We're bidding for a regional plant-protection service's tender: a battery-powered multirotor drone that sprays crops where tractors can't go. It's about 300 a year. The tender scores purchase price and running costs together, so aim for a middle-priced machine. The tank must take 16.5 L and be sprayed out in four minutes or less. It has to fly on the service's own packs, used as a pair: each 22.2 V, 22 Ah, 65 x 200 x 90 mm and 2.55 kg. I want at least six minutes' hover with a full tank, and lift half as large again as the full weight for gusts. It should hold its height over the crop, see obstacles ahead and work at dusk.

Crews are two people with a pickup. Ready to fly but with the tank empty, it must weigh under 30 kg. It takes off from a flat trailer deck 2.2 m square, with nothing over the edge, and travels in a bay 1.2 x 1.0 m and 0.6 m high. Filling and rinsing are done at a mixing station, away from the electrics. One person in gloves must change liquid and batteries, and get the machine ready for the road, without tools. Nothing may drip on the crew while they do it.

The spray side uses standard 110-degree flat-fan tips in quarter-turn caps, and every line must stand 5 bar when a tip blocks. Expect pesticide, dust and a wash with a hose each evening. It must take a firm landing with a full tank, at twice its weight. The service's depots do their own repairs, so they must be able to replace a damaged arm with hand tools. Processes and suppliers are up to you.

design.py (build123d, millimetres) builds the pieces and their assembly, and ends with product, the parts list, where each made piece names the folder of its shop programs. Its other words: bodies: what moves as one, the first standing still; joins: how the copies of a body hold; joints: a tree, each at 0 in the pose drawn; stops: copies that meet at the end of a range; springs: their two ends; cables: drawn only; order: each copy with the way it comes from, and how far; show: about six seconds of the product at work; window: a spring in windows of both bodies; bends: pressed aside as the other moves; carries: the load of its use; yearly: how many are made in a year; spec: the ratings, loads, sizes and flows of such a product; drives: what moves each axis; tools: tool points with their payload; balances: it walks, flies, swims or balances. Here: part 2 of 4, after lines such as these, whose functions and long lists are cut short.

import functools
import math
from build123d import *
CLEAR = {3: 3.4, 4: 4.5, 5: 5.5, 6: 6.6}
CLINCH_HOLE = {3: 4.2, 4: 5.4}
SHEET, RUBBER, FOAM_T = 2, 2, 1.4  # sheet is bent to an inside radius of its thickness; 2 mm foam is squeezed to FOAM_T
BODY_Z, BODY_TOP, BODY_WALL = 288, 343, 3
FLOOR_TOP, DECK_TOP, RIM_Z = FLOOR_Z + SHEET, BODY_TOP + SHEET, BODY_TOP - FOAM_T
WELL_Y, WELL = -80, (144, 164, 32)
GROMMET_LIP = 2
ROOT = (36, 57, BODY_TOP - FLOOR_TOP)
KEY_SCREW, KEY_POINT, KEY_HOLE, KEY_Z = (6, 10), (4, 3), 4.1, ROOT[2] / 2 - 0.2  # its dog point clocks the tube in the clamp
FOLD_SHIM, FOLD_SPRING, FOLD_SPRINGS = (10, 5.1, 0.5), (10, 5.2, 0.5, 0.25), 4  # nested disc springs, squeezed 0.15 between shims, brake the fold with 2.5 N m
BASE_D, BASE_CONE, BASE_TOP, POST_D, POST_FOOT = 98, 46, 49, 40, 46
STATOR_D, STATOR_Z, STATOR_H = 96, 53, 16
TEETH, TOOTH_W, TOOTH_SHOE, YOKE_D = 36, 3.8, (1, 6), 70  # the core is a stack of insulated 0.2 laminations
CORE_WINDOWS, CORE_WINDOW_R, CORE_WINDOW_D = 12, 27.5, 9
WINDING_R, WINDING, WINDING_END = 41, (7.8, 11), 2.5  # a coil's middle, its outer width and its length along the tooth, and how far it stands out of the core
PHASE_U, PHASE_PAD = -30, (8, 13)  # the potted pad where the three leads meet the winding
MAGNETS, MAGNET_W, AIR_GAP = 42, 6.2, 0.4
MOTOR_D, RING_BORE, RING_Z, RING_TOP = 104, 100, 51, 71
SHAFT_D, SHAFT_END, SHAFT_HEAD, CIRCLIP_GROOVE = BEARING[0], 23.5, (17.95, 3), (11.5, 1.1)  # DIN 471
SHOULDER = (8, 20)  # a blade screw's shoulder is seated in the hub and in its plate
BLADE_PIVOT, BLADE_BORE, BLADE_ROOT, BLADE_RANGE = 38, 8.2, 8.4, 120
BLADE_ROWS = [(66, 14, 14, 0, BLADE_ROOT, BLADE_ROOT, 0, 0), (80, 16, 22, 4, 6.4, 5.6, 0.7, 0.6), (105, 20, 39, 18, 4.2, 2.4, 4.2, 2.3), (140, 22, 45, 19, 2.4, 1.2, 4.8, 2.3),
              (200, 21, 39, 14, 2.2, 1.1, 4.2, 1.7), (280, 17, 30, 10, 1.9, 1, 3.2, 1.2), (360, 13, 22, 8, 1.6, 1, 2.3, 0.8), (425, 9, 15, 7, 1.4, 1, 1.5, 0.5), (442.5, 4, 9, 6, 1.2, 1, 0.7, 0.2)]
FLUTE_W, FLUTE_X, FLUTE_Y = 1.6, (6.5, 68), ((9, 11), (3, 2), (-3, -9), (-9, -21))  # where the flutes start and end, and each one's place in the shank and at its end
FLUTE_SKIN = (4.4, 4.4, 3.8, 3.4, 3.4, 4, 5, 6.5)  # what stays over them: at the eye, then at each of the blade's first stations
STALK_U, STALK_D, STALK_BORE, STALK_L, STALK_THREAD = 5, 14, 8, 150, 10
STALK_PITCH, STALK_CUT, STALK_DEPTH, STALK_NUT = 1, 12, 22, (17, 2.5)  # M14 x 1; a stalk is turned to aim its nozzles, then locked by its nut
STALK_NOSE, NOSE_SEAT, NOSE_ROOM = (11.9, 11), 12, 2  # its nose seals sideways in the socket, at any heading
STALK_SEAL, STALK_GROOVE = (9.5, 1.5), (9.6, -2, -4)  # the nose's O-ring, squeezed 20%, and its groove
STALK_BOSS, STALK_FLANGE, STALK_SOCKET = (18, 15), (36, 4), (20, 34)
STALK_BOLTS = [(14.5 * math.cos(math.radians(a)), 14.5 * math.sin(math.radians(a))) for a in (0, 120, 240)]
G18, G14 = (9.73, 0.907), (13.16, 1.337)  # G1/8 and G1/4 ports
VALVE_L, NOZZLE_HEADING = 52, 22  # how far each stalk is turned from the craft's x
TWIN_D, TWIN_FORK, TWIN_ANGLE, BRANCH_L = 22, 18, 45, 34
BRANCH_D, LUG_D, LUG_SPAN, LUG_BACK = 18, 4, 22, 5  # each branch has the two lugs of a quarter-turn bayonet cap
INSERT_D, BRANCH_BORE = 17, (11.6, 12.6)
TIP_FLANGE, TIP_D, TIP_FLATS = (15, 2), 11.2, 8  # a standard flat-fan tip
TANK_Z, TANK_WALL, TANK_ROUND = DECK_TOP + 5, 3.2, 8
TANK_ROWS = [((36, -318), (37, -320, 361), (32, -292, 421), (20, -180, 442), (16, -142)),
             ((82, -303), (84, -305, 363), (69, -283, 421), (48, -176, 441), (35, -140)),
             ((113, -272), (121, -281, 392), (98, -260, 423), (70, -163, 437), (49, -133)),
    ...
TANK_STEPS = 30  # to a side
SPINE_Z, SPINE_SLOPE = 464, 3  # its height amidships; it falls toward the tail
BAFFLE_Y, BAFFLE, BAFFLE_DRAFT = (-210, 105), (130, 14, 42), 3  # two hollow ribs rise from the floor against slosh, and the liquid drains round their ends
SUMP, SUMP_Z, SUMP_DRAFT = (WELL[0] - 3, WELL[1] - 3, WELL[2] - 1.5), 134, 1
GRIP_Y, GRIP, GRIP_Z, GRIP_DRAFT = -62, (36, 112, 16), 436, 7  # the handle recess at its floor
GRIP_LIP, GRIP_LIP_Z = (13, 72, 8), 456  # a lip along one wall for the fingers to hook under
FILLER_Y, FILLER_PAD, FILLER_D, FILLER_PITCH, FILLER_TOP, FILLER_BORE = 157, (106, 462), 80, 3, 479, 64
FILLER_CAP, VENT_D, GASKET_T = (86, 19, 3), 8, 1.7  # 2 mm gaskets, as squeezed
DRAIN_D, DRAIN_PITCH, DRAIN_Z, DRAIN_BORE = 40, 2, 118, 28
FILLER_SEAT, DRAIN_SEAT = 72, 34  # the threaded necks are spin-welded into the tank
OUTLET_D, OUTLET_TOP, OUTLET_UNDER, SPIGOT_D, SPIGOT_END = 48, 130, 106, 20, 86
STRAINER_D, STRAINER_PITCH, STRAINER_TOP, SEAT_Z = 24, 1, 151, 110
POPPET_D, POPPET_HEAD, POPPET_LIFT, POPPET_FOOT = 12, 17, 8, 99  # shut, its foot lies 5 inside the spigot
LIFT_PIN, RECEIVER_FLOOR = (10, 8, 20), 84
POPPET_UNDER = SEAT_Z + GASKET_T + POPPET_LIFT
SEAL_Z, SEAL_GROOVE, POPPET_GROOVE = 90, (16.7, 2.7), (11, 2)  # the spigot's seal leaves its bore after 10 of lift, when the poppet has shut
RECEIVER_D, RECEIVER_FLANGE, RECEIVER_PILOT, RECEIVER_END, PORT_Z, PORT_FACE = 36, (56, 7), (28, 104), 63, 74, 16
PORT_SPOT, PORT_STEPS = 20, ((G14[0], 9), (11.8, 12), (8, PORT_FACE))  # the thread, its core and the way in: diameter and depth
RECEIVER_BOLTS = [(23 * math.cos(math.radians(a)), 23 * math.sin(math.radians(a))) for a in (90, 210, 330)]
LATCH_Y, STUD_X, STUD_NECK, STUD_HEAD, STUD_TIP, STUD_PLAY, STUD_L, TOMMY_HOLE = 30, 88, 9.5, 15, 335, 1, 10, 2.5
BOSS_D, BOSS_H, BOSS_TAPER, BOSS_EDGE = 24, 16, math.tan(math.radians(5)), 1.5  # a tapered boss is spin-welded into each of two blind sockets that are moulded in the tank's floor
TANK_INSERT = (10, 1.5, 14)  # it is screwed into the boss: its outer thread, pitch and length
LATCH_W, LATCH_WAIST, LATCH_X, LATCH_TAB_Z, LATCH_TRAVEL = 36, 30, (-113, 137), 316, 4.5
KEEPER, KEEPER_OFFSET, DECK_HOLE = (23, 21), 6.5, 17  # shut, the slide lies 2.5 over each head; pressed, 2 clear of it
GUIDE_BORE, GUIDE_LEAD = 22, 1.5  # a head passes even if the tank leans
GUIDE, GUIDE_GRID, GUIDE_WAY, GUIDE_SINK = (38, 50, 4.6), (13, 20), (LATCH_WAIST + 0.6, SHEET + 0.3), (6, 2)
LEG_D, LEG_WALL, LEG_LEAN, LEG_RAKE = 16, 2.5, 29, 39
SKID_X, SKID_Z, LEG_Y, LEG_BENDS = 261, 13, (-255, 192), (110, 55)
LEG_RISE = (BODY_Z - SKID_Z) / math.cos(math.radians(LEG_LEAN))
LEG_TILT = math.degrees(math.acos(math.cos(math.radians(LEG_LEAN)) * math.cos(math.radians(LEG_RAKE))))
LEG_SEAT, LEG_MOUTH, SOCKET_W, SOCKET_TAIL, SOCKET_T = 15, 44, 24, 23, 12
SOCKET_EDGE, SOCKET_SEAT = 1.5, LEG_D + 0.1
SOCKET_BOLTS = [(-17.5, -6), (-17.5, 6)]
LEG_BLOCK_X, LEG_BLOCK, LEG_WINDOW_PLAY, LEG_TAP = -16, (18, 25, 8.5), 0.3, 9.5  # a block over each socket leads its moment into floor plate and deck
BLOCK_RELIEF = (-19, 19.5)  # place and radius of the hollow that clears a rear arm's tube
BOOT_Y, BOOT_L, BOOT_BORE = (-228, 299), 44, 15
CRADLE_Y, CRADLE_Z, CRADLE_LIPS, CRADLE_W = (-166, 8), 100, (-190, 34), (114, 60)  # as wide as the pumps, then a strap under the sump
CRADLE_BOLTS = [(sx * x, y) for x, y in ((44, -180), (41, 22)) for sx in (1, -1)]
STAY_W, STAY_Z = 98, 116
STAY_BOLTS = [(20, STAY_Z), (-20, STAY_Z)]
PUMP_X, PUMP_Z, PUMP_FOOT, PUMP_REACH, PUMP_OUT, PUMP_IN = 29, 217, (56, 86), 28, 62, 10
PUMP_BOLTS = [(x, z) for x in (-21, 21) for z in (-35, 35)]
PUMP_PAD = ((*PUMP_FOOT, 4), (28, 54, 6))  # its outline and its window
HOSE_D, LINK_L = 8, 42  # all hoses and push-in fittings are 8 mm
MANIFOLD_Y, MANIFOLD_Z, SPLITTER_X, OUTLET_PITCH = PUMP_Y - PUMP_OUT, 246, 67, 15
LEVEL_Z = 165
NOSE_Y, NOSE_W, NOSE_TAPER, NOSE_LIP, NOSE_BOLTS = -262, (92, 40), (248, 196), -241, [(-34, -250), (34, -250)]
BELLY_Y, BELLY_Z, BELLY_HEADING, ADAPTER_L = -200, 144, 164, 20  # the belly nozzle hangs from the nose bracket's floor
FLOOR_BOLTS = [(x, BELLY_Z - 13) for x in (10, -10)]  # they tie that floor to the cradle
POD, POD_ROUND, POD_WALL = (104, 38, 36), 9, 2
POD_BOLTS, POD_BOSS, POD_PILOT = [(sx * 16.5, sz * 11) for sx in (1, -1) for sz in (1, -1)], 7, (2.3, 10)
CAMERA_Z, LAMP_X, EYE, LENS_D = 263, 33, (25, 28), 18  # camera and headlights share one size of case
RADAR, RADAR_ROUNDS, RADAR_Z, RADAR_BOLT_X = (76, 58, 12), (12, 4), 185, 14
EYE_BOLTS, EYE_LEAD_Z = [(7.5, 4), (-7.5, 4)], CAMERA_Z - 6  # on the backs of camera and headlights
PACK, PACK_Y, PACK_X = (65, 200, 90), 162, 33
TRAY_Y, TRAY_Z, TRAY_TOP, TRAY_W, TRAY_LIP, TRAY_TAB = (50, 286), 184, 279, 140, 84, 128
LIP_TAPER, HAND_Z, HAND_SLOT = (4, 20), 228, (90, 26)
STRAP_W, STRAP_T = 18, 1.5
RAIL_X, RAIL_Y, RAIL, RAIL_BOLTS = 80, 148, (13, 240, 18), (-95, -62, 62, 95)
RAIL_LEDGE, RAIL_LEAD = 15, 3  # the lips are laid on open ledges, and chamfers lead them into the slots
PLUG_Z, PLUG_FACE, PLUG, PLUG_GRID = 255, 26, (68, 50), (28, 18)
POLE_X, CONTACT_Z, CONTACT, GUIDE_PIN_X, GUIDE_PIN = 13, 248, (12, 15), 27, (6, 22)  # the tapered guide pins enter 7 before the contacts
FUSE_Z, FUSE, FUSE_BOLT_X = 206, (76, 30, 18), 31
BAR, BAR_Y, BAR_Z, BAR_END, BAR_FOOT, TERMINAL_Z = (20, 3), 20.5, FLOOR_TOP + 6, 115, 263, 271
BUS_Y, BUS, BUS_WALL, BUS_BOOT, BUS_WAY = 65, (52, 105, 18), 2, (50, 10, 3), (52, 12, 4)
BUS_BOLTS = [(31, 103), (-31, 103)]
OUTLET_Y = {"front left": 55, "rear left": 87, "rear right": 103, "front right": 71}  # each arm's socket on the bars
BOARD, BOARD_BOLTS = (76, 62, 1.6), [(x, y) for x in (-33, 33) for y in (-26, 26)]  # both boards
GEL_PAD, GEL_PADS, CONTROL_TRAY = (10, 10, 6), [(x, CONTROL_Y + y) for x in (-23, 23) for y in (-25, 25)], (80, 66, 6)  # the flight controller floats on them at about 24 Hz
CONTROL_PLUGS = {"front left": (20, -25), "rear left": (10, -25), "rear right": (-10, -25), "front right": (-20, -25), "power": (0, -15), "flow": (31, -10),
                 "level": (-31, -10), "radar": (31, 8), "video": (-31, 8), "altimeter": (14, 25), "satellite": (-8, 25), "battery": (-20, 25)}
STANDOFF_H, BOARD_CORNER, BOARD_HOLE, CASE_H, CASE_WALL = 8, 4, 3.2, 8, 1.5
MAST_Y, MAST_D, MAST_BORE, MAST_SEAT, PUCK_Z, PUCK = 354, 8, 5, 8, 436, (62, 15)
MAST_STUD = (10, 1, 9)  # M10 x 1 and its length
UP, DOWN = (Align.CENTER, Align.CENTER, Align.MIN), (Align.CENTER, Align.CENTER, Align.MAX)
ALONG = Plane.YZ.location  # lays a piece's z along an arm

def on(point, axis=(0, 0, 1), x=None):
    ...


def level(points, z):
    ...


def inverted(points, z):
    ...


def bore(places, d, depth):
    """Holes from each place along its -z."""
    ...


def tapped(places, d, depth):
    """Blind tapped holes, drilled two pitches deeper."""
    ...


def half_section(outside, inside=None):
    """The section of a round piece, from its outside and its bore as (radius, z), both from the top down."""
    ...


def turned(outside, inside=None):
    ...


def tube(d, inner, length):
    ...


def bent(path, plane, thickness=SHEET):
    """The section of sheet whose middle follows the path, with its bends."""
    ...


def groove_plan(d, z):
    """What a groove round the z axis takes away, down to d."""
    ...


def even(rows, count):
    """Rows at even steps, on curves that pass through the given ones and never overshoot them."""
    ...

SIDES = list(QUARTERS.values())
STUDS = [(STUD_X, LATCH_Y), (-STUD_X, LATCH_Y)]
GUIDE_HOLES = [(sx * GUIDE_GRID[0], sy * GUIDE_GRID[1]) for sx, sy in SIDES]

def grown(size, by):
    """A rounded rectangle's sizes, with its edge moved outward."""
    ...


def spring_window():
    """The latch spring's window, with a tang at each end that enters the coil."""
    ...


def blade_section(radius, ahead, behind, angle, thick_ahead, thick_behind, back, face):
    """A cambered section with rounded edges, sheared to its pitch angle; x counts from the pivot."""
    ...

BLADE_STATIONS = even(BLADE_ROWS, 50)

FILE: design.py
def blade_flutes():
    """Narrow flutes under the root let it cool evenly. They follow the pull, round the eye and along the shank, and run out in the neck without a step."""
    shank, loop = BLADE_ROWS[0][0] - BLADE_PIVOT, FLUTE_Y[0][0]
    rows = [(BLADE_PIVOT - 2 * loop, *BLADE_ROWS[0][1:]), *BLADE_STATIONS]
    with BuildSketch(Plane.XY.offset(-BLADE_ROOT)) as plan:
        SlotArc(Edge.make_three_point_arc((0, loop), (-loop, 0), (0, -loop)), FLUTE_W)
        for y, end in FLUTE_Y:
            for a, b in (((0 if abs(y) == loop else FLUTE_X[0], y), (shank - 2, y)), ((shank - 2, y), (FLUTE_X[1], end))):
                SlotArc(Edge.make_line(a, b), FLUTE_W)
    with BuildPart() as flutes:
        extrude(plan.sketch, 2 * BLADE_ROOT, dir=(0, 0, 1), taper=1)
        add(Solid.make_loft([Pos(0, 0, -skin) * blade_section(*row) for row, skin in zip(rows, FLUTE_SKIN)], ruled=True), mode=Mode.INTERSECT)
    return flutes.part


@functools.cache
def make_blade(clockwise=False):
    shank = Face(blade_section(*BLADE_ROWS[0]))
    eye = Pos(BLADE_PIVOT - BLADE_ROWS[0][0], 0) * shank & Solid.make_box(2, 20, 20, Plane((-1, 0, -10)))
    with BuildPart() as blade:
        add(Solid.make_loft([blade_section(*row) for row in BLADE_STATIONS]))
        extrude(shank, BLADE_ROWS[0][0] - BLADE_PIVOT, dir=(-1, 0, 0))
        revolve(eye, Axis.Z, 180)
        Hole(BLADE_BORE / 2)
        add(blade_flutes(), mode=Mode.SUBTRACT)
        if clockwise:
            mirror(about=Plane.XZ, mode=Mode.REPLACE)
    return blade.part


# ---- Spray stalks and nozzles

STALK_TOP = STALK_DEPTH - STALK_SOCKET[1]
STALK_FLANGE_OUT = [(STALK_BOSS[0] / 2 - 0.5, STALK_BOSS[1]), (STALK_BOSS[0] / 2, STALK_BOSS[1] - 0.5), (STALK_BOSS[0] / 2, 0), (STALK_FLANGE[0] / 2, 0), (STALK_FLANGE[0] / 2, -STALK_FLANGE[1]),
                    (STALK_SOCKET[0] / 2, -STALK_FLANGE[1]), (STALK_SOCKET[0] / 2, 4 - STALK_SOCKET[1]), (STALK_SOCKET[0] / 2 - 1.5, -STALK_SOCKET[1])]
STALK_FLANGE_IN = [(G18[0] / 2, STALK_BOSS[1]), (G18[0] / 2, STALK_BOSS[1] - 9), (4.4, STALK_BOSS[1] - 9), (4.4, STALK_TOP + NOSE_ROOM), (NOSE_SEAT / 2, STALK_TOP + NOSE_ROOM),
                   (NOSE_SEAT / 2, STALK_CUT + 3 - STALK_SOCKET[1]), (6.5, STALK_CUT + 2 - STALK_SOCKET[1]), (6.5, STALK_CUT - STALK_SOCKET[1]), (STALK_D / 2, STALK_CUT - STALK_SOCKET[1]), (STALK_D / 2, -STALK_SOCKET[1])]
STALK_UPPER = (-STALK_NOSE[1] - 1, -STALK_DEPTH - 2 * STALK_NUT[1])  # the thread in the socket and the nut


def make_stalk_flange():
    with BuildPart() as flange:
        revolve(half_section(STALK_FLANGE_OUT, STALK_FLANGE_IN), Axis.Z)
        bore(level(STALK_BOLTS, 0), CLEAR[3], STALK_FLANGE[1])
    return flange.part


STALK = ([(STALK_NOSE[0] / 2 - 0.5, 0), (STALK_NOSE[0] / 2, -0.5), (STALK_NOSE[0] / 2, -STALK_NOSE[1]), (STALK_D / 2, STALK_UPPER[0]), (STALK_D / 2, 0.7 - STALK_L), (STALK_D / 2 - 0.7, -STALK_L)],
         [(STALK_BORE / 2, 0), (STALK_BORE / 2, -STALK_L)])


def make_stalk():
    # The stalk is also the pipe to its nozzles
    with BuildPart() as stalk:
        revolve(half_section(*STALK), Axis.Z)
        extrude(groove_plan(*STALK_GROOVE[:2]), STALK_GROOVE[2] - STALK_GROOVE[1], mode=Mode.SUBTRACT)
    return stalk.part


BRANCHES = [on((0, 0, -TWIN_FORK), (s * math.sin(math.radians(TWIN_ANGLE)), 0, -math.cos(math.radians(TWIN_ANGLE))), (0, 1, 0)) for s in (1, -1)]
TWIN_INSERT = ([(INSERT_D / 2, 0), (INSERT_D / 2, 3 - TWIN_FORK), (INSERT_D / 2 - 1, 3 - TWIN_FORK), (INSERT_D / 2 - 1, 1.5 - TWIN_FORK), (INSERT_D / 2, 1.5 - TWIN_FORK), (INSERT_D / 2, -TWIN_FORK)],
               [(STALK_D / 2, 0), (STALK_D / 2, -STALK_CUT), (6.5, -STALK_CUT), (6.5, -STALK_CUT - 2), (4, -STALK_CUT - 2), (4, -TWIN_FORK)])


def make_twin_insert():
    # Knurled and grooved, and moulded into the twin body
    return turned(*TWIN_INSERT)


def branch_core(branch):
    """A branch's bore, which runs on up to the insert's foot."""
    with BuildPart() as core:
        with Locations(branch * Pos(0, 0, BRANCH_L)):
            Cone(BRANCH_BORE[0] / 2, BRANCH_BORE[1] / 2, BRANCH_L + 8, align=DOWN)
        split(bisect_by=Plane.XY.offset(-TWIN_FORK), keep=Keep.BOTTOM)
    return core.part


def make_twin_body():
    with BuildPart() as twin:
        revolve(half_section([(TWIN_D / 2, 0), (TWIN_D / 2, -TWIN_FORK - 1), (7, -TWIN_FORK - 5)]), Axis.Z)
        with Locations(*BRANCHES):
            Cylinder(BRANCH_D / 2, BRANCH_L, align=UP)
        with Locations(*[branch * Pos(0, 0, BRANCH_L - LUG_BACK) * ALONG for branch in BRANCHES]):
            Cylinder(LUG_D / 2, LUG_SPAN)
        add([branch_core(branch) for branch in BRANCHES], mode=Mode.SUBTRACT)
        add(turned(TWIN_INSERT[0]), mode=Mode.SUBTRACT)
    return twin.part


def make_gasket(outside, inside):
    with BuildPart() as gasket:
        with BuildSketch():
            Circle(outside / 2)
            Circle(inside / 2, mode=Mode.SUBTRACT)
        extrude(amount=RUBBER)
    return gasket.part


GASKETS = {"Tip gasket": (16, 10), "Filler gasket": (FILLER_D - 1, FILLER_BORE), "Outlet gasket": (DRAIN_D - 1, DRAIN_BORE)}


# ---- Tank


def spine_point(x, y):
    return Vector(x, y, SPINE_Z - y * math.tan(math.radians(SPINE_SLOPE)))


def tank_profile(row):
    """One station from floor to spine: each crease is rounded through three points, which come with their headings."""
    floor, spine = row[:2], row[-2:]
    corners = [Vector(0, floor[1] / 2, TANK_Z), Vector(*floor, TANK_Z), *[Vector(*row[k:k + 3]) for k in (2, 5, 8)], spine_point(*spine), spine_point(0, spine[1] / 2)]
    points = []
    for before, corner, after in zip(corners, corners[1:], corners[2:]):
        back, ahead = before - corner, after - corner
        reach = TANK_ROUND * (0.25 + 0.8 * math.tan(math.radians(180 - back.get_angle(ahead)) / 2))
        a, b = (corner + side.normalized() * reach for side in (back, ahead))
        points += [(a, -back), ((a + b + corner * 2) / 4, b - a), (b, ahead)]
    return points


def tank_rings(wall=0):
    """Points round the tank on three lines to a crease; with a wall, each moves in along its normal."""
    def side(sx):
        return [[v for x, *rest in row for v in (sx * x, *rest)] for row in TANK_ROWS]
    net = [tank_profile(row) for row in even(side(0)[:1] + side(1) + side(-1)[::-1] + side(0)[:1], 2 * TANK_STEPS + 1)[:-1]]
    return [[p - (ring[(k + 1) % len(ring)][0] - ring[k - 1][0]).cross(heading).normalized() * wall for k, (p, heading) in enumerate(ring)] for ring in zip(*net)]


def tank_canopy(wall):
    """The tank's upper body: ruled facets and rounded creases between its flat floor and its spine, drawn for the left side and mirrored."""
    lines = [Edge.make_spline(ring[:TANK_STEPS + 1], [(1, 0, 0), (-1, 0, 0)], parameters=list(range(TANK_STEPS + 1))) for ring in tank_rings(wall)]
    bands = [lines[k:k + 3] for k in range(0, len(lines), 3)] + [lines[k:k + 2] for k in range(2, len(lines) - 1, 3)]
    side = [Shell.make_loft([Wire([line]) for line in band]).face() for band in bands]
    floor, spine = (Face(Wire([line, line.mirror(Plane.YZ)])) for line in (lines[0], lines[-1]))
    return Solid(Shell([floor, spine, *side, *[face.mirror(Plane.YZ) for face in side]])).fix()


@functools.cache
def tank_skin(wall=0):
    """The tank as it is moulded, shut; with a wall, the room inside."""
    with BuildPart() as sump:
        with BuildSketch(Plane((0, WELL_Y, TANK_Z + 10))):
            RectangleRounded(SUMP[0] - 2 * wall, SUMP[1] - 2 * wall, SUMP[2] - wall)
        extrude(amount=TANK_Z + 10 - SUMP_Z - wall, dir=(0, 0, -1), taper=SUMP_DRAFT)
        fillet(sump.edges().group_by(Axis.Z)[0], 18 - wall)
    with BuildPart() as grip:
        with BuildSketch(Plane((0, GRIP_Y, GRIP_Z - wall))):
            RectangleRounded(*grown(GRIP, wall))
        extrude(amount=50, taper=-GRIP_DRAFT)
        fillet(grip.edges().group_by(Axis.Z)[0], 6 + wall)
    with BuildPart() as filler:
        with Locations((0, FILLER_Y, FILLER_PAD[1] - wall)):
            Cone(FILLER_PAD[0] / 2 + 19 - 0.6 * wall, FILLER_PAD[0] / 2 - 0.6 * wall, 30, align=DOWN)
        fillet(filler.edges().group_by(Axis.Z)[-1], 7 - wall)
    with BuildPart() as sockets:
        with Locations(*level(STUDS, TANK_Z - 1)):
            Cone(BOSS_D / 2 + BOSS_TAPER + wall, BOSS_D / 2 - BOSS_TAPER * (BOSS_H + wall) + wall, BOSS_H + 1 + wall, align=UP)
        fillet(sockets.edges().group_by(Axis.Z)[-1], BOSS_EDGE + wall)
    with BuildPart() as baffles:
        with BuildSketch(Plane.XY.offset(TANK_Z - 1)):
            with Locations(*[(0, y) for y in BAFFLE_Y]):
                SlotOverall(BAFFLE[0] + 2 * wall, BAFFLE[1] + 2 * wall)
        extrude(amount=BAFFLE[2] + wall, taper=BAFFLE_DRAFT)
        fillet(baffles.edges().group_by(Axis.Z)[-1], 4 + wall)
    with BuildPart() as skin:
        add(tank_canopy(wall))
        add(sump.part)
        add(baffles.part, mode=Mode.SUBTRACT)
        floor = skin.faces().filter_by(Plane.XY).sort_by(SortBy.AREA)[-1]
        *mouths, root = floor.inner_wires().sort_by(SortBy.LENGTH)
        fillet([edge for wire in mouths for edge in wire.edges()], 7 - wall)
        fillet(root.edges(), 3 + wall)
        add(filler.part)
        add([grip.part, sockets.part], mode=Mode.SUBTRACT)
    return skin.part


def make_tank():
    skin, room = tank_skin(), tank_skin(TANK_WALL)
    with BuildPart() as tank:
        add(skin)
        add(room, mode=Mode.SUBTRACT)
        bore([(0, FILLER_Y, FILLER_PAD[1] + 1)], FILLER_SEAT, TANK_WALL + 2)
        bore([(0, WELL_Y, SUMP_Z + TANK_WALL + 1)], DRAIN_SEAT, TANK_WALL + 2)
    return tank.part


TANK_BOSS = ([(BOSS_D / 2 - BOSS_TAPER * BOSS_H - BOSS_EDGE, BOSS_H), (BOSS_D / 2 - BOSS_TAPER * (BOSS_H - BOSS_EDGE), BOSS_H - BOSS_EDGE), (BOSS_D / 2, 0)], [(TANK_INSERT[0] / 2, BOSS_H), (TANK_INSERT[0] / 2, 0)])


def make_tank_boss():
    # It carries a latch stud's insert; the tank's wall behind it stays shut
    return turned(*TANK_BOSS)


def grip_section():
    """The lip's section as (x, z): its back lies on the recess's wall, and its free edge is bevelled."""
    (width, _, height), lean = GRIP_LIP, math.tan(math.radians(GRIP_DRAFT))
    x, z = GRIP[0] / 2 + (GRIP_LIP_Z - GRIP_Z) * lean, GRIP_LIP_Z
    return [(x, z), (x + height * lean, z + height), (x - width + 2, z + height), (x - width, z + height - 2), (x - width, z + 2), (x - width + 2, z)]


def make_tank_grip():
    with BuildPart() as lip:
        with BuildSketch(Plane.XZ.offset(-GRIP_Y)):
            Polygon(*grip_section(), align=None)
        extrude(amount=GRIP_LIP[1] / 2, both=True)
    return lip.part


def neck(d, seat, inside, length):
    """A neck's outside and bore: its thread stands on z = 0, its spigot passes the tank's wall."""
    return [(d / 2 - 0.5, length), (d / 2, length - 0.5), (d / 2, 0), (seat / 2, 0), (seat / 2, -TANK_WALL)], [(inside / 2, length), (inside / 2, -TANK_WALL)]


FILLER_L, DRAIN_L = FILLER_TOP - FILLER_PAD[1], SUMP_Z - DRAIN_Z
FILLER_NECK, DRAIN_NECK = neck(FILLER_D, FILLER_SEAT, FILLER_BORE, FILLER_L), neck(DRAIN_D, DRAIN_SEAT, DRAIN_BORE, DRAIN_L)


def make_filler_neck():
    return turned(*FILLER_NECK)


def make_drain_neck():
    return turned(*DRAIN_NECK)


def make_filler_cap():
    """Its roof's inside lies on z = 0."""
    d, height, wall = FILLER_CAP
    with BuildPart() as cap:
        with BuildSketch(Plane.XY.offset(wall - height)) as rim:
            Circle(d / 2)
            with PolarLocations(0, 6, 0, 180):
                Rectangle(d + 7, 3)  # grip ribs
            fillet([v for v in rim.vertices() if math.hypot(v.X, v.Y) < d / 2 + 1], 1)
        extrude(amount=height, taper=1)
        bore([(0, 0, 0)], FILLER_D, height)
        Hole(VENT_D / 2)  # for the vent
    return cap.part


GASKET_Z = DRAIN_Z - GASKET_T
OUTLET = ([(OUTLET_D / 2 - 1, OUTLET_TOP), (OUTLET_D / 2, OUTLET_TOP - 1), (OUTLET_D / 2, OUTLET_UNDER + 1), (OUTLET_D / 2 - 1, OUTLET_UNDER), (SPIGOT_D / 2 - 0.05, OUTLET_UNDER), (SPIGOT_D / 2 - 0.05, SPIGOT_END + 2), (SPIGOT_D / 2 - 1.2, SPIGOT_END)],
          [(DRAIN_D / 2, OUTLET_TOP), (DRAIN_D / 2, GASKET_Z), (STRAINER_D / 2, GASKET_Z), (STRAINER_D / 2, SEAT_Z), (POPPET_D / 2, SEAT_Z), (POPPET_D / 2, SPIGOT_END)])


def make_outlet():
    with BuildPart() as outlet:
        revolve(half_section(*OUTLET), Axis.Z)
        with BuildSketch(Plane.XY.offset(SEAL_Z)):
            Circle(SPIGOT_D)
            Circle(SEAL_GROOVE[0] / 2, mode=Mode.SUBTRACT)
        extrude(amount=SEAL_GROOVE[1] / 2, both=True, mode=Mode.SUBTRACT)
    return outlet.part


POPPET_TOP, POPPET_PORT_Z, POPPET_PORT = POPPET_UNDER + 3, SEAT_Z + 3.5, 6
POPPET = ([(4, POPPET_TOP + 4), (4.5, POPPET_TOP + 3), (4.5, POPPET_TOP), (POPPET_HEAD / 2, POPPET_TOP), (POPPET_HEAD / 2, POPPET_UNDER), (POPPET_D / 2 - 0.05, POPPET_UNDER), (POPPET_D / 2 - 0.05, POPPET_FOOT + 0.5), (POPPET_D / 2 - 0.55, POPPET_FOOT)],
          [(0, POPPET_TOP + 4), (0, POPPET_UNDER - 1.5), (4, POPPET_UNDER - 1.5), (4, POPPET_FOOT)])


def make_poppet():
    # Hollow, with ports under its head: the receiver's pin lifts them clear of the seat
    with BuildPart() as poppet:
        revolve(half_section(*POPPET), Axis.Z)
        with BuildSketch(Plane.XY.offset(POPPET_UNDER)):
            Circle(POPPET_D)
            Circle(POPPET_GROOVE[0] / 2, mode=Mode.SUBTRACT)
        extrude(amount=-POPPET_GROOVE[1], mode=Mode.SUBTRACT)
        with Locations(on((0, 0, POPPET_PORT_Z), (1, 0, 0))):
            Hole(POPPET_PORT / 2)
    return poppet.part


PIN_Z, PIN_SEAT = POPPET_FOOT - LIFT_PIN[2], LIFT_PIN[0] - 0.09
RECEIVER = ([(RECEIVER_PILOT[0] / 2 - 0.5, RECEIVER_PILOT[1]), (RECEIVER_PILOT[0] / 2, RECEIVER_PILOT[1] - 0.5), (RECEIVER_PILOT[0] / 2, CRADLE_Z), (RECEIVER_FLANGE[0] / 2, CRADLE_Z), (RECEIVER_FLANGE[0] / 2, CRADLE_Z - RECEIVER_FLANGE[1]),
             (RECEIVER_D / 2, CRADLE_Z - RECEIVER_FLANGE[1]), (RECEIVER_D / 2, RECEIVER_END + 2), (RECEIVER_D / 2 - 2, RECEIVER_END)],
            [(SPIGOT_D / 2 + 1.8, RECEIVER_PILOT[1]), (SPIGOT_D / 2, RECEIVER_PILOT[1] - 4), (SPIGOT_D / 2, RECEIVER_FLOOR), (PIN_SEAT / 2, RECEIVER_FLOOR), (PIN_SEAT / 2, PIN_Z),
             (4, PIN_Z), (4, PORT_Z - 5), (0, PORT_Z - 5), (0, RECEIVER_END)])


def make_lift_pin():
    # A tube pressed into the receiver: it reaches into the spigot, opens the poppet and passes the liquid
    return tube(*LIFT_PIN)


def make_receiver():
    with BuildPart() as receiver:
        revolve(half_section(*RECEIVER), Axis.Z)
        port = on((0, -PORT_FACE, PORT_Z), (0, -1, 0))
        with Locations(port):
            Cylinder(PORT_SPOT / 2, 5, align=UP, mode=Mode.SUBTRACT)
        for d, depth in PORT_STEPS:
            bore([port], d, depth)
        bore(level(RECEIVER_BOLTS, CRADLE_Z), 3, RECEIVER_FLANGE[1])
    return receiver.part


STUD_SHOULDER, TOMMY_Z = DECK_TOP - STUD_PLAY, DECK_TOP + SHEET / 2
STUD = [(2.4, TANK_Z + STUD_L), (3, TANK_Z + STUD_L - 0.6), (3, TANK_Z + 2), (2.3, TANK_Z + 2), (2.3, TANK_Z), (STUD_NECK / 2, TANK_Z), (STUD_NECK / 2, STUD_SHOULDER),
        (STUD_HEAD / 2, STUD_SHOULDER), (STUD_HEAD / 2, STUD_SHOULDER - 1), (2, STUD_TIP)]


def make_tank_stud():
    # Its cone pushes the slide aside as the tank drops in; a pin through its neck tightens it
    with BuildPart() as stud:
        revolve(half_section(STUD), Axis.Z)
        with Locations(on((0, 0, TOMMY_Z), (0, 1, 0))):
            Hole(TOMMY_HOLE / 2)
    return stud.part


def make_latch_slide():
    # Pressing its tab inward brings both keeper slots over the studs' heads
    mid = DECK_TOP + SHEET / 2
    with BuildPart() as slide:
        extrude(bent([(LATCH_X[0], mid), (LATCH_X[1], mid), (LATCH_X[1], LATCH_TAB_Z)], Plane.XZ.offset(-LATCH_Y)), LATCH_W / 2, both=True)
        with BuildSketch(Plane.XY.offset(DECK_TOP)):
            add(spring_window())
            with Locations(*[(x + KEEPER_OFFSET, y) for x, y in STUDS]):
                SlotOverall(*KEEPER)
            with Locations(*[(x + LATCH_TRAVEL / 2, y) for x, y in STUDS]), GridLocations(0, LATCH_W, 1, 2):  # the notches' ends stop it on the guides
                Rectangle(GUIDE[0] + LATCH_TRAVEL, LATCH_W - LATCH_WAIST)
        extrude(amount=SHEET, mode=Mode.SUBTRACT)
    return slide.part


def make_latch_guide():
    # It bridges the slide round a stud, so that the tank's pull goes straight into the deck
    length, width, height = GUIDE
    with BuildPart() as guide:
        with BuildSketch():
            RectangleRounded(length, width, 3)
        extrude(amount=height)
        Box(length, *GUIDE_WAY, align=UP, mode=Mode.SUBTRACT)
        Hole(GUIDE_BORE / 2)
        chamfer(guide.edges().filter_by(GeomType.CIRCLE).filter_by(lambda e: e.radius > 10).sort_by(Axis.Z)[0], GUIDE_LEAD)
        bore(level(GUIDE_HOLES, height), CLEAR[3], height)
        bore(level(GUIDE_HOLES, height), *GUIDE_SINK)
    return guide.part


# ---- Landing gear


def frame_corners():
    """The landing frame's centre line in its own plane: along the craft, and up the lean from the skid."""
    rake, rise = math.radians(LEG_RAKE), LEG_RISE - LEG_SEAT * math.cos(math.radians(LEG_RAKE))
    feet = [y + s * LEG_RISE * math.tan(rake) for y, s in zip(LEG_Y, (-1, 1))]
    return [(feet[0] + rise * math.tan(rake), rise), (feet[0], 0), (feet[1], 0), (feet[1] - rise * math.tan(rake), rise)]


def make_landing_frame():
    with BuildPart() as frame:
        with BuildLine() as path:
            FilletPolyline(*frame_corners(), radius=list(LEG_BENDS))
        with BuildSketch(Plane(path.line @ 0, z_dir=path.line % 0)):
            Circle(LEG_D / 2)
            Circle(LEG_D / 2 - LEG_WALL, mode=Mode.SUBTRACT)
        sweep()
    return frame.part


def make_skid_boot():
    return tube(2 * SKID_Z, BOOT_BORE, BOOT_L)


LEG_AXIS = on((0, 0, 0), (math.sin(math.radians(LEG_TILT)), 0, -math.cos(math.radians(LEG_TILT))), (0, 1, 0))
SET_SCREW = LEG_AXIS * on((SOCKET_W / 2, 0, (LEG_SEAT + LEG_MOUTH) / 2 + 2), (1, 0, 0))


def socket_side():
    s, c, half = math.sin(math.radians(LEG_TILT)), math.cos(math.radians(LEG_TILT)), SOCKET_W / 2
    with BuildSketch(Plane.XZ) as side:
        Polygon((-SOCKET_TAIL, 0), (-SOCKET_TAIL, -SOCKET_T), ((SOCKET_T * s - half) / c, -SOCKET_T), (LEG_MOUTH * s - half * c, -LEG_MOUTH * c - half * s), (LEG_MOUTH * s + half * c, half * s - LEG_MOUTH * c), (half / c, 0), align=None)
        fillet([v for v in side.vertices() if abs(v.Y + SOCKET_T) < 0.01 and v.X > 1 - SOCKET_TAIL], 7)
    return side.sketch


def make_leg_socket():
    with BuildPart() as socket:
        extrude(socket_side(), SOCKET_W / 2, both=True)
        chamfer([e for side in (0, -1) for e in socket.faces().sort_by(Axis.Y)[side].edges()], SOCKET_EDGE)
        bore([LEG_AXIS * Pos(0, 0, LEG_MOUTH)], SOCKET_SEAT, LEG_MOUTH - LEG_SEAT)
        bore([SET_SCREW], 5, SOCKET_W / 2)
        bore(level(SOCKET_BOLTS, 0), CLEAR[5], SOCKET_T)
    return socket.part


def leg_block_plan():
    with BuildSketch() as plan:
        with Locations((LEG_BLOCK_X, 0)):
            RectangleRounded(*LEG_BLOCK)
    return plan.sketch


def make_leg_spacer():
    # It stands in a window of the body's floor, so that the socket is clamped on metal
    with BuildPart() as spacer:
        extrude(leg_block_plan(), BODY_WALL)
        bore(level(SOCKET_BOLTS, BODY_WALL), CLEAR[5], BODY_WALL)
    return spacer.part


def make_leg_block():
    with BuildPart() as block:
        extrude(leg_block_plan(), ROOT[2] / 2, both=True)
        with Locations(Pos(0, BLOCK_RELIEF[0]) * ALONG):
            Cylinder(BLOCK_RELIEF[1], 4 * LEG_BLOCK[0], mode=Mode.SUBTRACT)
        for side in (1, -1):
            tapped([on((x, y, side * ROOT[2] / 2), (0, 0, side)) for x, y in SOCKET_BOLTS], 5, LEG_TAP)
    return block.part


# ---- Brackets and battery carrier

PUMP_HOLES = [(sx * PUMP_X + x, PUMP_Z + z) for sx in (1, -1) for x, z in PUMP_BOLTS]
PLUG_HOLES = [(sx * PLUG_GRID[0], sy * PLUG_GRID[1]) for sx, sy in SIDES]
PLUG_BOLTS = [(x, PLUG_Z + z) for x, z in PLUG_HOLES]
FUSE_BOLTS = [(s * FUSE_BOLT_X, FUSE_Z) for s in (1, -1)]
RECEIVER_PLACE = Pos(0, WELL_Y) * Rot(0, 0, -90)  # its port faces the craft's right


def facing(points, y, way=1):
    """Places (x, z) on the plane at y, with their z toward +y or -y."""
    return [on((x, y, z), (0, way, 0)) for x, z in points]


def waisted(widths, heights, y):
    """What is cut from both sides of an upright sheet at y, which narrows between two heights and stays narrow below."""
    with BuildSketch(Plane.XZ.offset(-y)) as waste:
        Polygon((widths[0] / 2, heights[0]), (widths[1] / 2, heights[1]), (widths[1] / 2, 0), (widths[0] / 2, 0), align=None)
        mirror(about=Plane.YZ)
    return waste.sketch

def make_cradle():
    (front, rear), h, top, flange, knee = CRADLE_Y, SHEET / 2, BODY_Z - SHEET / 2, CRADLE_Y[1] - 1.5 * SHEET, PUMP_Z - PUMP_FOOT[1] / 2
    with BuildPart() as cradle:
        extrude(bent([(CRADLE_LIPS[0], top), (front + h, top), (front + h, CRADLE_Z + h), (flange, CRADLE_Z + h), (flange, STAY_Z + 9)], Plane.YZ), CRADLE_W[0] / 2, both=True)
        extrude(waisted(CRADLE_W, (knee, BELLY_Z), front), rear - front, dir=(0, 1, 0), mode=Mode.SUBTRACT)
        bore(level(CRADLE_BOLTS[:2], BODY_Z), CLINCH_HOLE[4], SHEET)
        bore([(0, WELL_Y, CRADLE_Z + SHEET)], RECEIVER_PILOT[0] + 0.4, SHEET)
        bore([RECEIVER_PLACE * Pos(x, y, CRADLE_Z + SHEET) for x, y in RECEIVER_BOLTS], CLEAR[3], SHEET)
        bore(facing(PUMP_HOLES + FLOOR_BOLTS, front + SHEET), CLEAR[4], SHEET)
        bore(facing(STAY_BOLTS, rear - SHEET), CLINCH_HOLE[4], SHEET)
    return cradle.part


def make_cradle_stay():
    # Holds up the cradle's rear, and carries the battery plug and the level sensor
    rear, h = CRADLE_Y[1], SHEET / 2
    with BuildPart() as stay:
        extrude(bent([(rear - h, STAY_Z - 9), (rear - h, BODY_Z - h), (CRADLE_LIPS[1], BODY_Z - h)], Plane.YZ), STAY_W / 2, both=True)
        bore(level(CRADLE_BOLTS[2:], BODY_Z), CLINCH_HOLE[4], SHEET)
        with BuildSketch(Plane.XY.offset(BODY_Z)):
            with Locations((0, BAR_Y)):
                RectangleRounded(*BUS_WAY)
        extrude(amount=-SHEET, mode=Mode.SUBTRACT)
        bore(facing(STAY_BOLTS, rear), CLEAR[4], SHEET)
        bore(facing(PLUG_BOLTS, rear), CLEAR[3], SHEET)
        bore(facing([(0, LEVEL_Z)], rear), 8, SHEET)
    return stay.part


def make_pump_pad():
    with BuildPart() as pad:
        with BuildSketch():
            RectangleRounded(*PUMP_PAD[0])
            RectangleRounded(*PUMP_PAD[1], mode=Mode.SUBTRACT)
        extrude(amount=RUBBER)
        bore(level(PUMP_BOLTS, RUBBER), CLEAR[4], RUBBER)
    return pad.part


EYES = [(x, CAMERA_Z) for x in (0, LAMP_X, -LAMP_X)]
SENSOR_BOLTS = [(sx * RADAR_BOLT_X, RADAR_Z) for sx in (1, -1)] + [(x + u, z + v) for x, z in EYES for u, v in EYE_BOLTS]
POD_HOLES, RADAR_LEAD = [(x, CAMERA_Z + z) for x, z in POD_BOLTS], (0, RADAR_Z + RADAR[1] / 2 - 9)


def make_nose_bracket():
    # It hangs from the body with the pod and the radar, and runs back under the pumps to the cradle
    h, rear = SHEET / 2, CRADLE_Y[0]
    with BuildPart() as bracket:
        extrude(bent([(NOSE_LIP, BODY_Z - h), (NOSE_Y + h, BODY_Z - h), (NOSE_Y + h, BELLY_Z + h), (rear - h, BELLY_Z + h), (rear - h, FLOOR_BOLTS[0][1] - 8)], Plane.YZ), NOSE_W[0] / 2, both=True)
        extrude(waisted(NOSE_W, NOSE_TAPER, NOSE_Y), rear - NOSE_Y, dir=(0, 1, 0), mode=Mode.SUBTRACT)
        bore(level(NOSE_BOLTS, BODY_Z), CLINCH_HOLE[4], SHEET)
        bore(facing(SENSOR_BOLTS, NOSE_Y + SHEET), CLEAR[4], SHEET)
        bore(facing(POD_HOLES, NOSE_Y + SHEET), CLEAR[3], SHEET)
        bore(facing([RADAR_LEAD] + [(x, EYE_LEAD_Z) for x, z in EYES], NOSE_Y + SHEET), 8, SHEET)
        bore([(0, BELLY_Y, BELLY_Z + SHEET)], STALK_D + 0.5, SHEET)
        bore(facing(FLOOR_BOLTS, rear), CLINCH_HOLE[4], SHEET)
    return bracket.part


def make_nose_pod():
    """A rounded cowl over camera and headlights; its open back lies on z = 0."""
    width, height, depth = POD
    with BuildPart() as pod:
        for wall, mode in ((0, Mode.ADD), (POD_WALL, Mode.SUBTRACT)):
            with BuildPart(mode=mode) as form:
                with BuildSketch():
                    SlotOverall(width - 2 * wall, height - 2 * wall)
                extrude(amount=depth - wall)
                fillet(form.edges().group_by(Axis.Z)[-1], POD_ROUND - wall)
        with Locations(*POD_BOLTS):
            Cylinder(POD_BOSS / 2, depth - POD_WALL - 0.5, align=UP)
        bore(inverted(POD_BOLTS, 0), *POD_PILOT)
        bore([(x, 0, depth) for x, z in EYES], LENS_D + 3, depth)
    return pod.part


CATCH_X, CATCH_SIZE, CATCH_NOTCH = 80.5, (8, 1), 4.6  # the spring latch, M8 x 1
STRAP_SLOTS = [(sx * PACK_X, PACK_Y + sy * (PACK[1] / 2 + 1)) for sx in (1, -1) for sy in (1, -1)]


def make_battery_carrier():
    h, side, (front, rear) = SHEET / 2, (TRAY_W - SHEET) / 2, TRAY_Y
    with BuildPart() as tray:
        extrude(bent([(-TRAY_LIP, TRAY_TOP - h), (-side, TRAY_TOP - h), (-side, TRAY_Z + h), (side, TRAY_Z + h), (side, TRAY_TOP - h), (TRAY_LIP, TRAY_TOP - h)], Plane.XZ.offset(-front - 5)), rear - front - 10, dir=(0, 1, 0))
        extrude(bent([(front + h, TRAY_TOP), (front + h, TRAY_Z + h), (rear - h, TRAY_Z + h), (rear - h, HAND_Z + HAND_SLOT[1] / 2 + 14)], Plane.YZ), TRAY_TAB / 2, both=True)
        with BuildSketch(Plane.YZ):  # side windows
            with Locations(((front + rear) / 2, (TRAY_Z + TRAY_TOP) / 2)), GridLocations(70, 0, 3, 1):
                RectangleRounded(54, 56, 10)
        extrude(amount=TRAY_W, both=True, mode=Mode.SUBTRACT)
        with BuildSketch(Plane.XY.offset(TRAY_Z)):
            with Locations(*STRAP_SLOTS):
                SlotCenterToCenter(STRAP_W + 1, 3)
        extrude(amount=SHEET, mode=Mode.SUBTRACT)
        with BuildSketch(Plane.XZ.offset(-front)):  # for the packs' leads
            with Locations((0, PLUG_Z)):
                RectangleRounded(46, 34, 6)
            with Locations((0, FUSE_Z)):
                SlotOverall(46, 18)
        extrude(amount=-SHEET, mode=Mode.SUBTRACT)
        with BuildSketch(Plane.XZ.offset(-rear)):  # for a hand
            with Locations((0, HAND_Z)):
                SlotOverall(*HAND_SLOT)
        extrude(amount=SHEET, mode=Mode.SUBTRACT)
        bore(facing(PLUG_BOLTS + FUSE_BOLTS, front + SHEET), CLEAR[3], SHEET)
        with BuildSketch(Plane.XY.offset(TRAY_TOP)):  # the lips' tapered front corners, and the catch's notch
            for sx in (1, -1):
                Polygon(*[(sx * x, front + 5 + y) for x, y in ((TRAY_LIP - LIP_TAPER[0], 0), (TRAY_LIP, 0), (TRAY_LIP, LIP_TAPER[1]))][::sx], align=None)
            with Locations((TRAY_LIP, RAIL_Y)):
                RectangleRounded(2 * (TRAY_LIP - CATCH_X) + CATCH_NOTCH + 1, CATCH_NOTCH, 1)
        extrude(amount=-SHEET, mode=Mode.SUBTRACT)
    return tray.part


RAIL_SLOT = (TRAY_TOP - SHEET - BODY_Z, SHEET + 0.4, TRAY_LIP + 0.8 - RAIL_X)  # its floor, its height and its back


def rail_end():
    """What is cut from the rail's +y end, as (y, z): the jaw over the ledge, and the lead-ins of both."""
    floor, gap, _ = RAIL_SLOT
    end, mouth = RAIL[1] / 2, RAIL[1] / 2 - RAIL_LEDGE
    return [(mouth, 0), (mouth, floor + gap + RAIL_LEAD), (mouth - RAIL_LEAD - gap, floor), (end - RAIL_LEAD, floor), (end, floor - RAIL_LEAD), (end, 0)]


def make_rail():
    """Its top lies on z = 0, and its slot opens toward -x."""
    with BuildPart() as rail:
        Box(*RAIL, align=DOWN)
        with Locations((RAIL_SLOT[2], 0, RAIL_SLOT[0])):
            Box(RAIL[0], RAIL[1], RAIL_SLOT[1], align=(Align.MAX, Align.CENTER, Align.MIN), mode=Mode.SUBTRACT)
        with BuildSketch(Plane.YZ):
            Polygon(*rail_end(), align=None)
            mirror(about=Plane.YZ)
        extrude(amount=RAIL[0], both=True, mode=Mode.SUBTRACT)
        bore([(0, y, 0) for y in RAIL_BOLTS], 4, -RAIL_SLOT[0] - 1)
        bore([on((CATCH_X - RAIL_X, 0, -RAIL[2]), (0, 0, -1))], CATCH_SIZE[0], RAIL[2])
    return rail.part


# ---- Bus bars, mast and electronics

BAR_TOP, POLES = BAR_Z + BAR[1], (POLE_X, -POLE_X)  # plus and minus


def make_bus_bar():
    # It rises from the battery plug through the floor and carries the four arms' sockets: 60 mm2 of tinned copper
    width, thickness = BAR
    with BuildPart() as bar:
        extrude(bent([(BAR_Y, BAR_FOOT), (BAR_Y, BAR_Z + thickness / 2), (BAR_END, BAR_Z + thickness / 2)], Plane.YZ, thickness), width / 2, both=True)
        bore([(0, y, BAR_TOP) for y in OUTLET_Y.values()], CLEAR[5], thickness)
        bore(facing([(0, TERMINAL_Z)], BAR_Y + thickness / 2), CLEAR[6], thickness)
    return bar.part


def make_bus_block():
    # The bars, with their sockets and sensor, are potted in it to the brim; its boot covers them down to the plug
    (width, length, height), play, sunk, boot = BUS, 0.6, BAR_Z - 3.5, PLUG_Z + PLUG[1] / 2
    with BuildPart() as block:
        with BuildSketch(Plane((0, BUS_Y, FLOOR_TOP))):
            RectangleRounded(width, length, 3)
        extrude(amount=height)
        with BuildSketch(Plane((0, BAR_Y, boot))):
            RectangleRounded(*BUS_BOOT)
        extrude(amount=FLOOR_TOP - boot)
        with BuildSketch(Plane((0, BUS_BOLTS[0][1], BAR_Z))):  # ears
            SlotCenterToCenter(2 * BUS_BOLTS[0][0], 10)
        extrude(amount=BAR[1])
        with BuildSketch(Plane((0, BUS_Y, BAR_Z))):
            RectangleRounded(*grown((width, length, 3), -BUS_WALL))
        extrude(amount=height, mode=Mode.SUBTRACT)
        with BuildSketch(Plane.XY.offset(sunk)):  # room for the bends and for the screws' heads
            with Locations(*[(x, BAR_Y + 2) for x in POLES]):
                Rectangle(BAR[0] + play, 6)
            with Locations(*[(x, y) for x in POLES for y in OUTLET_Y.values()]):
                Circle(5.5)
        extrude(amount=height, mode=Mode.SUBTRACT)
        with Locations(*[(x, BAR_Y, boot) for x in POLES]):
            Box(BAR[0] + play, BAR[1] + play, BAR_Z - boot, align=UP, mode=Mode.SUBTRACT)
        bore(level(BUS_BOLTS, BAR_TOP), CLEAR[3], BAR[1])
    return block.part


MAST_FOOT = ([(6, 22), (7, 21), (7, 3), (11, 3), (11, 0), (MAST_STUD[0] / 2, 0), (MAST_STUD[0] / 2, 0.6 - MAST_STUD[2]), (MAST_STUD[0] / 2 - 0.6, -MAST_STUD[2])],
             [(MAST_D / 2 + 0.05, 22), (MAST_D / 2 + 0.05, MAST_SEAT), (MAST_BORE / 2, MAST_SEAT), (MAST_BORE / 2, -MAST_STUD[2])])
MAST_L = PUCK_Z - DECK_TOP - MAST_SEAT


def make_mast_foot():
    return turned(*MAST_FOOT)


def make_mast():
    return tube(MAST_D, MAST_BORE, MAST_L)


def bare_board():
    with BuildPart() as bare:
        with BuildSketch():
            RectangleRounded(*BOARD[:2], BOARD_CORNER)
        extrude(amount=BOARD[2])
        bore(level(BOARD_BOLTS, BOARD[2]), BOARD_HOLE, BOARD[2])
    return bare.part


def make_power_board():
    return bare_board()


def make_flight_controller():
    return bare_board()


def make_controller_tray():
    # Of steel, so that its mass steadies the gyro on the gel pads
    with BuildPart() as tray:
        with BuildSketch():
            RectangleRounded(*CONTROL_TRAY)
        extrude(amount=SHEET)
        bore(level(BOARD_BOLTS, SHEET), CLINCH_HOLE[3], SHEET)
    return tray.part


def make_controller_case():
    """It stands on the board's top by four bosses, with a window over each row of plugs."""
    length, width = (size + 2 * CASE_WALL + 1 for size in BOARD[:2])
    with BuildPart() as case:
        with BuildSketch(Plane.XY.offset(-6)):
            RectangleRounded(length, width, 6)
        extrude(amount=CASE_H + 6)
        offset(amount=-CASE_WALL, openings=case.faces().sort_by(Axis.Z)[0])
        with Locations(*BOARD_BOLTS):
            Cylinder(3.4, CASE_H, align=UP)
        bore(level(BOARD_BOLTS, CASE_H), CLEAR[3], CASE_H)
        with BuildSketch(Plane.XY.offset(CASE_H)):
            with Locations((0, -25), (0, 25)):
                RectangleRounded(52, 7.5, 1)
            with Locations((31, -1), (-31, -1)):
                RectangleRounded(7.5, 32, 1)
            with Locations(CONTROL_PLUGS["power"]):
                RectangleRounded(18, 7.5, 1)
        extrude(amount=-CASE_WALL, mode=Mode.SUBTRACT)
    return case.part


# ---- Bought parts


def hexagon(across, z=0):
    with BuildSketch(Plane.XY.offset(z)) as outline:
        RegularPolygon(across / 2, 6, major_radius=False)
    return outline.sketch


def make_screw(standard, d, length):
    """Socket cap (ISO4762), button head (ISO7380) or set screw (ISO4026)."""
    cap, button = {3: (2.75, 2.85), 4: (3.5, 3.8), 5: (4.25, 4.75), 6: (5, 5.25)}[d]
    head, key = {"ISO4762": ([(cap - 0.1 * d, d), (cap, 0.9 * d), (cap, 0)], d - 1 if d > 3 else 2.5),
                 "ISO7380": ([(0.45 * d, 0.55 * d), (0.72 * d, 0.38 * d), (button, 0.08 * d), (button, 0)], 4 if d == 6 else 0.5 * d + 0.5), "ISO4026": ([], d / 2)}[standard]
    with BuildPart() as screw:
        revolve(half_section([*head, (d / 2, 0), (d / 2, 0.12 * d - length), (0.38 * d, -length)]), Axis.Z)
        extrude(hexagon(key, head[0][1] if head else 0), -0.4 * d, mode=Mode.SUBTRACT)
    return screw.part


def make_tapping_screw(d, length):
    return turned([(0.62 * d, 0.83 * d), (0.95 * d, 0.45 * d), (0.95 * d, 0), (d / 2, 0), (d / 2, 0.8 * d - length), (0.1 * d, -length)])


def make_key_screw():
    (d, length), (point, reach) = KEY_SCREW, KEY_POINT
    with BuildPart() as screw:
        revolve(half_section([(d / 2, 0), (d / 2, reach + 1 - length), (point / 2, reach - length), (point / 2, 0.3 - length), (point / 2 - 0.3, -length)]), Axis.Z)
        extrude(hexagon(3), -3.5, mode=Mode.SUBTRACT)
    return screw.part


def make_dowel(d, length):
    return turned([(0.4 * d, length), (d / 2, length - 0.1 * d), (d / 2, 0.1 * d), (0.4 * d, 0)])


def make_disc_spring():
    """Unloaded; its outer edge stands on z = 0."""
    outside, inside, thickness, cone = FOLD_SPRING
    return turned([(outside / 2, thickness), (outside / 2, 0)], [(inside / 2, cone + thickness), (inside / 2, cone)])


def make_nut(d, across, height, collar=0):
    with BuildPart() as nut:
        extrude(hexagon(across), height)
        if collar:
            Cylinder(0.46 * across, height + collar, align=UP)
        Hole(d / 2)
    return nut.part


def make_clinch_nut(d):
    body, height = {3: (6.3, 1.5), 4: (7.9, 2)}[d]
    return turned([(body / 2, height), (body / 2, 0), (CLINCH_HOLE[d] / 2, 0), (CLINCH_HOLE[d] / 2, -0.9)], [(d / 2, height), (d / 2, -0.9)])


def make_o_ring(inside, cord):
    with BuildPart() as ring:
        Torus((inside + cord) / 2, cord / 2)
    return ring.part


def make_grommet(hole, inside, flange):
    """For a 2 mm panel that stands on z = 0."""
    with BuildPart() as grommet:
        with Locations((0, 0, -GROMMET_LIP / 2), (0, 0, SHEET + GROMMET_LIP / 2)):
            Cylinder(flange / 2, GROMMET_LIP)
        fillet(grommet.edges(), 0.8)
        Cylinder(hole / 2, SHEET, align=UP)
        Hole(inside / 2)
        fillet(grommet.edges(Select.LAST).filter_by(GeomType.CIRCLE), 0.4)
    return grommet.part


def make_circlip():
    inner = CIRCLIP_GROOVE[0] / 2
    with BuildPart() as ring:
        with BuildSketch():
            with Locations((0, 0.36)):
                Circle(inner + 1.44)
            with Locations((0, -7)):
                RectangleRounded(10, 3.4, 1)
            Circle(inner, mode=Mode.SUBTRACT)
            with Locations((0, -7)):
                Rectangle(3.3, 6, mode=Mode.SUBTRACT)
                with GridLocations(6.7, 0, 2, 1):
                    Circle(0.85, mode=Mode.SUBTRACT)
        extrude(amount=1)
    return ring.part


def make_shoulder_screw():
    d, length = SHOULDER
    with BuildPart() as screw:
        revolve(half_section([(6, length + 5.5), (6.5, length + 5), (6.5, length), (d / 2 - 0.01, length), (d / 2 - 0.01, 0), (2.3, 0), (2.3, -2.6), (3, -2.6), (3, -10.4), (2.4, -11)]), Axis.Z)
        extrude(hexagon(4, length + 5.5), -3.3, mode=Mode.SUBTRACT)
    return screw.part


def make_stator():
    with BuildPart() as stator:
        with BuildSketch(Plane.XY.offset(STATOR_Z)):
            Circle(YOKE_D / 2)
            with PolarLocations(YOKE_D / 2, TEETH):
                Rectangle(STATOR_D - YOKE_D, TOOTH_W)
            with PolarLocations(STATOR_D / 2, TEETH):
                Rectangle(2 * TOOTH_SHOE[0], TOOTH_SHOE[1])
            Circle(STATOR_D / 2, mode=Mode.INTERSECT)
            with PolarLocations(CORE_WINDOW_R, CORE_WINDOWS, 180 / CORE_WINDOWS):
                Circle(CORE_WINDOW_D / 2, mode=Mode.SUBTRACT)
        extrude(amount=STATOR_H)
        with BuildSketch(Plane.XY.offset(STATOR_Z - WINDING_END)):  # a coil on each tooth
            with PolarLocations(WINDING_R, TEETH):
                Trapezoid(*WINDING, 90 - 180 / TEETH, rotation=90)
        extrude(amount=STATOR_H + 2 * WINDING_END)
        with Locations((PHASE_U, 0, STATOR_Z - WINDING_END)):
            Box(*PHASE_PAD, WINDING_END, align=UP)
        Hole(POST_D / 2 + 0.02)
    return stator.part


def make_magnet_ring():
    with BuildPart() as ring:
        with BuildSketch(Plane.XY.offset(RING_Z)):
            Circle(MOTOR_D / 2)
            Circle(RING_BORE / 2, mode=Mode.SUBTRACT)
        extrude(amount=RING_TOP - RING_Z)
        with Locations((0, 0, STATOR_Z)), PolarLocations(RING_BORE / 2, MAGNETS):
            Box(RING_BORE - STATOR_D - 2 * AIR_GAP, MAGNET_W, STATOR_H, align=UP)
    return ring.part


def make_block(size, radius, edge=0, holes=()):
    """A cased unit that stands on z = 0, with its tapped holes (place, diameter, depth)."""
    with BuildPart() as unit:
        with BuildSketch():
            RectangleRounded(*size[:2], radius)
        extrude(amount=size[2])
        if edge:
            chamfer(unit.edges().group_by(Axis.Z)[-1], edge)
        for point, d, depth in holes:
            bore([on(point, (0, 0, -1))], d, depth)
    return unit.part


ELBOW_AXIS, ELBOW_REACH, TEE_REACH = 15, 23.5, 24
BULKHEAD_L = SHEET + STALK_NUT[1] + STALK_THREAD


def make_elbow(d, length, across):
    with BuildPart() as elbow:
        extrude(hexagon(across), 5)
        Cylinder(d / 2, length, align=DOWN)
        with Locations((0, 0, 5)):
            Cylinder(6.4, ELBOW_AXIS - 5, align=UP)
        with Locations(on((-7, 0, ELBOW_AXIS), (1, 0, 0))):
            Cylinder(7.5, ELBOW_REACH + 7, align=UP)
        bore([(0, 0, ELBOW_AXIS)], 5.6, ELBOW_AXIS + length)
        bore([on((ELBOW_REACH, 0, ELBOW_AXIS), (1, 0, 0))], 5.8, ELBOW_REACH + 3)
        bore([on((ELBOW_REACH, 0, ELBOW_AXIS), (1, 0, 0))], 8.2, 18)
    return elbow.part


def make_tee():
    """A push-in tee with its run along z and its branch toward +x."""
    with BuildPart() as tee:
        Cylinder(HOSE_D / 2 + 3.5, 2 * TEE_REACH)
        add(ALONG * turned([(7.3, TEE_REACH), (7.3, 0)]))
        Hole((HOSE_D + 0.05) / 2)
        bore([on((TEE_REACH, 0, 0), (1, 0, 0))], HOSE_D + 0.05, TEE_REACH)
    return tee.part


SPLITTER_STEM = [(6, 0), (6, PUMP_X + TEE_REACH - SPLITTER_X + 0.5), (HOSE_D / 2, PUMP_X + TEE_REACH - SPLITTER_X + 0.5), (HOSE_D / 2, PUMP_X + TEE_REACH - SPLITTER_X - 16)]
FORK_REACH = 16
FORK_STEM = [(7, 0), (7, 5 - FORK_REACH), (9.5, 5 - FORK_REACH), (9.5, -FORK_REACH), (G14[0] / 2, -FORK_REACH), (G14[0] / 2, -FORK_REACH - 7)]


def make_branch(count, stem):
    """A push-in branch elbow: its stem (radius, x) points to -x, and its outlets to +y."""
    mouths = [on((0, TEE_REACH, (k - (count - 1) / 2) * OUTLET_PITCH), (0, 1, 0)) for k in range(count)]
    with BuildPart() as branch:
        with Locations(*mouths):
            Cylinder(8, TEE_REACH + 7.5, align=DOWN)
        add(ALONG * turned(stem))
        bore(mouths, HOSE_D + 0.05, 18)
        bore(mouths, 6, TEE_REACH + 3)
        Cylinder(2.8, (count - 1) * OUTLET_PITCH, mode=Mode.SUBTRACT)
        bore([ALONG], 5.4, -stem[-1][1])
    return branch.part


def make_priming_valve():
    """Its stem points to -z. It lets the air out while the pumps prime, and the liquid shuts it."""
    return turned([(4, 24), (4, 20), (7, 18), (7, 2), (5, 0), (HOSE_D / 2, 0), (HOSE_D / 2, -16)], [(0, 24), (0, 17), (2.7, 17), (2.7, -16)])


def make_link_tube():
    return tube(HOSE_D, HOSE_D - 2, LINK_L)


def make_check_valve():
    with BuildPart() as valve:
        extrude(hexagon(19), -14)
        revolve(half_section([(9, -14), (9, -26), (11, -28), (11, -VALVE_L), (STALK_D / 2, -VALVE_L), (STALK_D / 2, -VALVE_L - STALK_THREAD)]), Axis.Z)
        with Locations(on((0, 12, 14 - VALVE_L), (0, -1, 0))):  # the diaphragm's housing and its cap
            add(turned([(11, 41), (15.5, 38), (15.5, 26), (12.5, 26), (12.5, 3), (9, 0)]))
        bore([(0, 0, 0)], STALK_D, STALK_THREAD)
        Hole(3)
    return valve.part


def make_adapter():
    """It takes one bayonet cap on a check valve's thread."""
    with BuildPart() as adapter:
        extrude(hexagon(19), -4)
        Cylinder(BRANCH_D / 2, ADAPTER_L, align=DOWN)
        with Locations(Pos(0, 0, LUG_BACK - ADAPTER_L) * ALONG):
            Cylinder(LUG_D / 2, LUG_SPAN)
        bore([(0, 0, 0)], STALK_D, STALK_THREAD)
        Hole(STALK_BORE / 2)
    return adapter.part


def make_tip():
    """Its flats lie along its slot, and so along its fan."""
    with BuildPart() as tip:
        revolve(half_section([(3.5, 9), (TIP_D / 2, 7), (TIP_D / 2, 0), (TIP_FLANGE[0] / 2, 0), (TIP_FLANGE[0] / 2, -TIP_FLANGE[1])], [(0.6, 9), (0.6, 6), (3, 4), (3, -TIP_FLANGE[1])]), Axis.Z)
        with Locations((0, 0, 9)):
            Box(1.4, 12, 3, mode=Mode.SUBTRACT)
        with GridLocations(TIP_FLATS + 4, 0, 2, 1):
            Box(4, TIP_D, 9, align=UP, mode=Mode.SUBTRACT)
    return tip.part
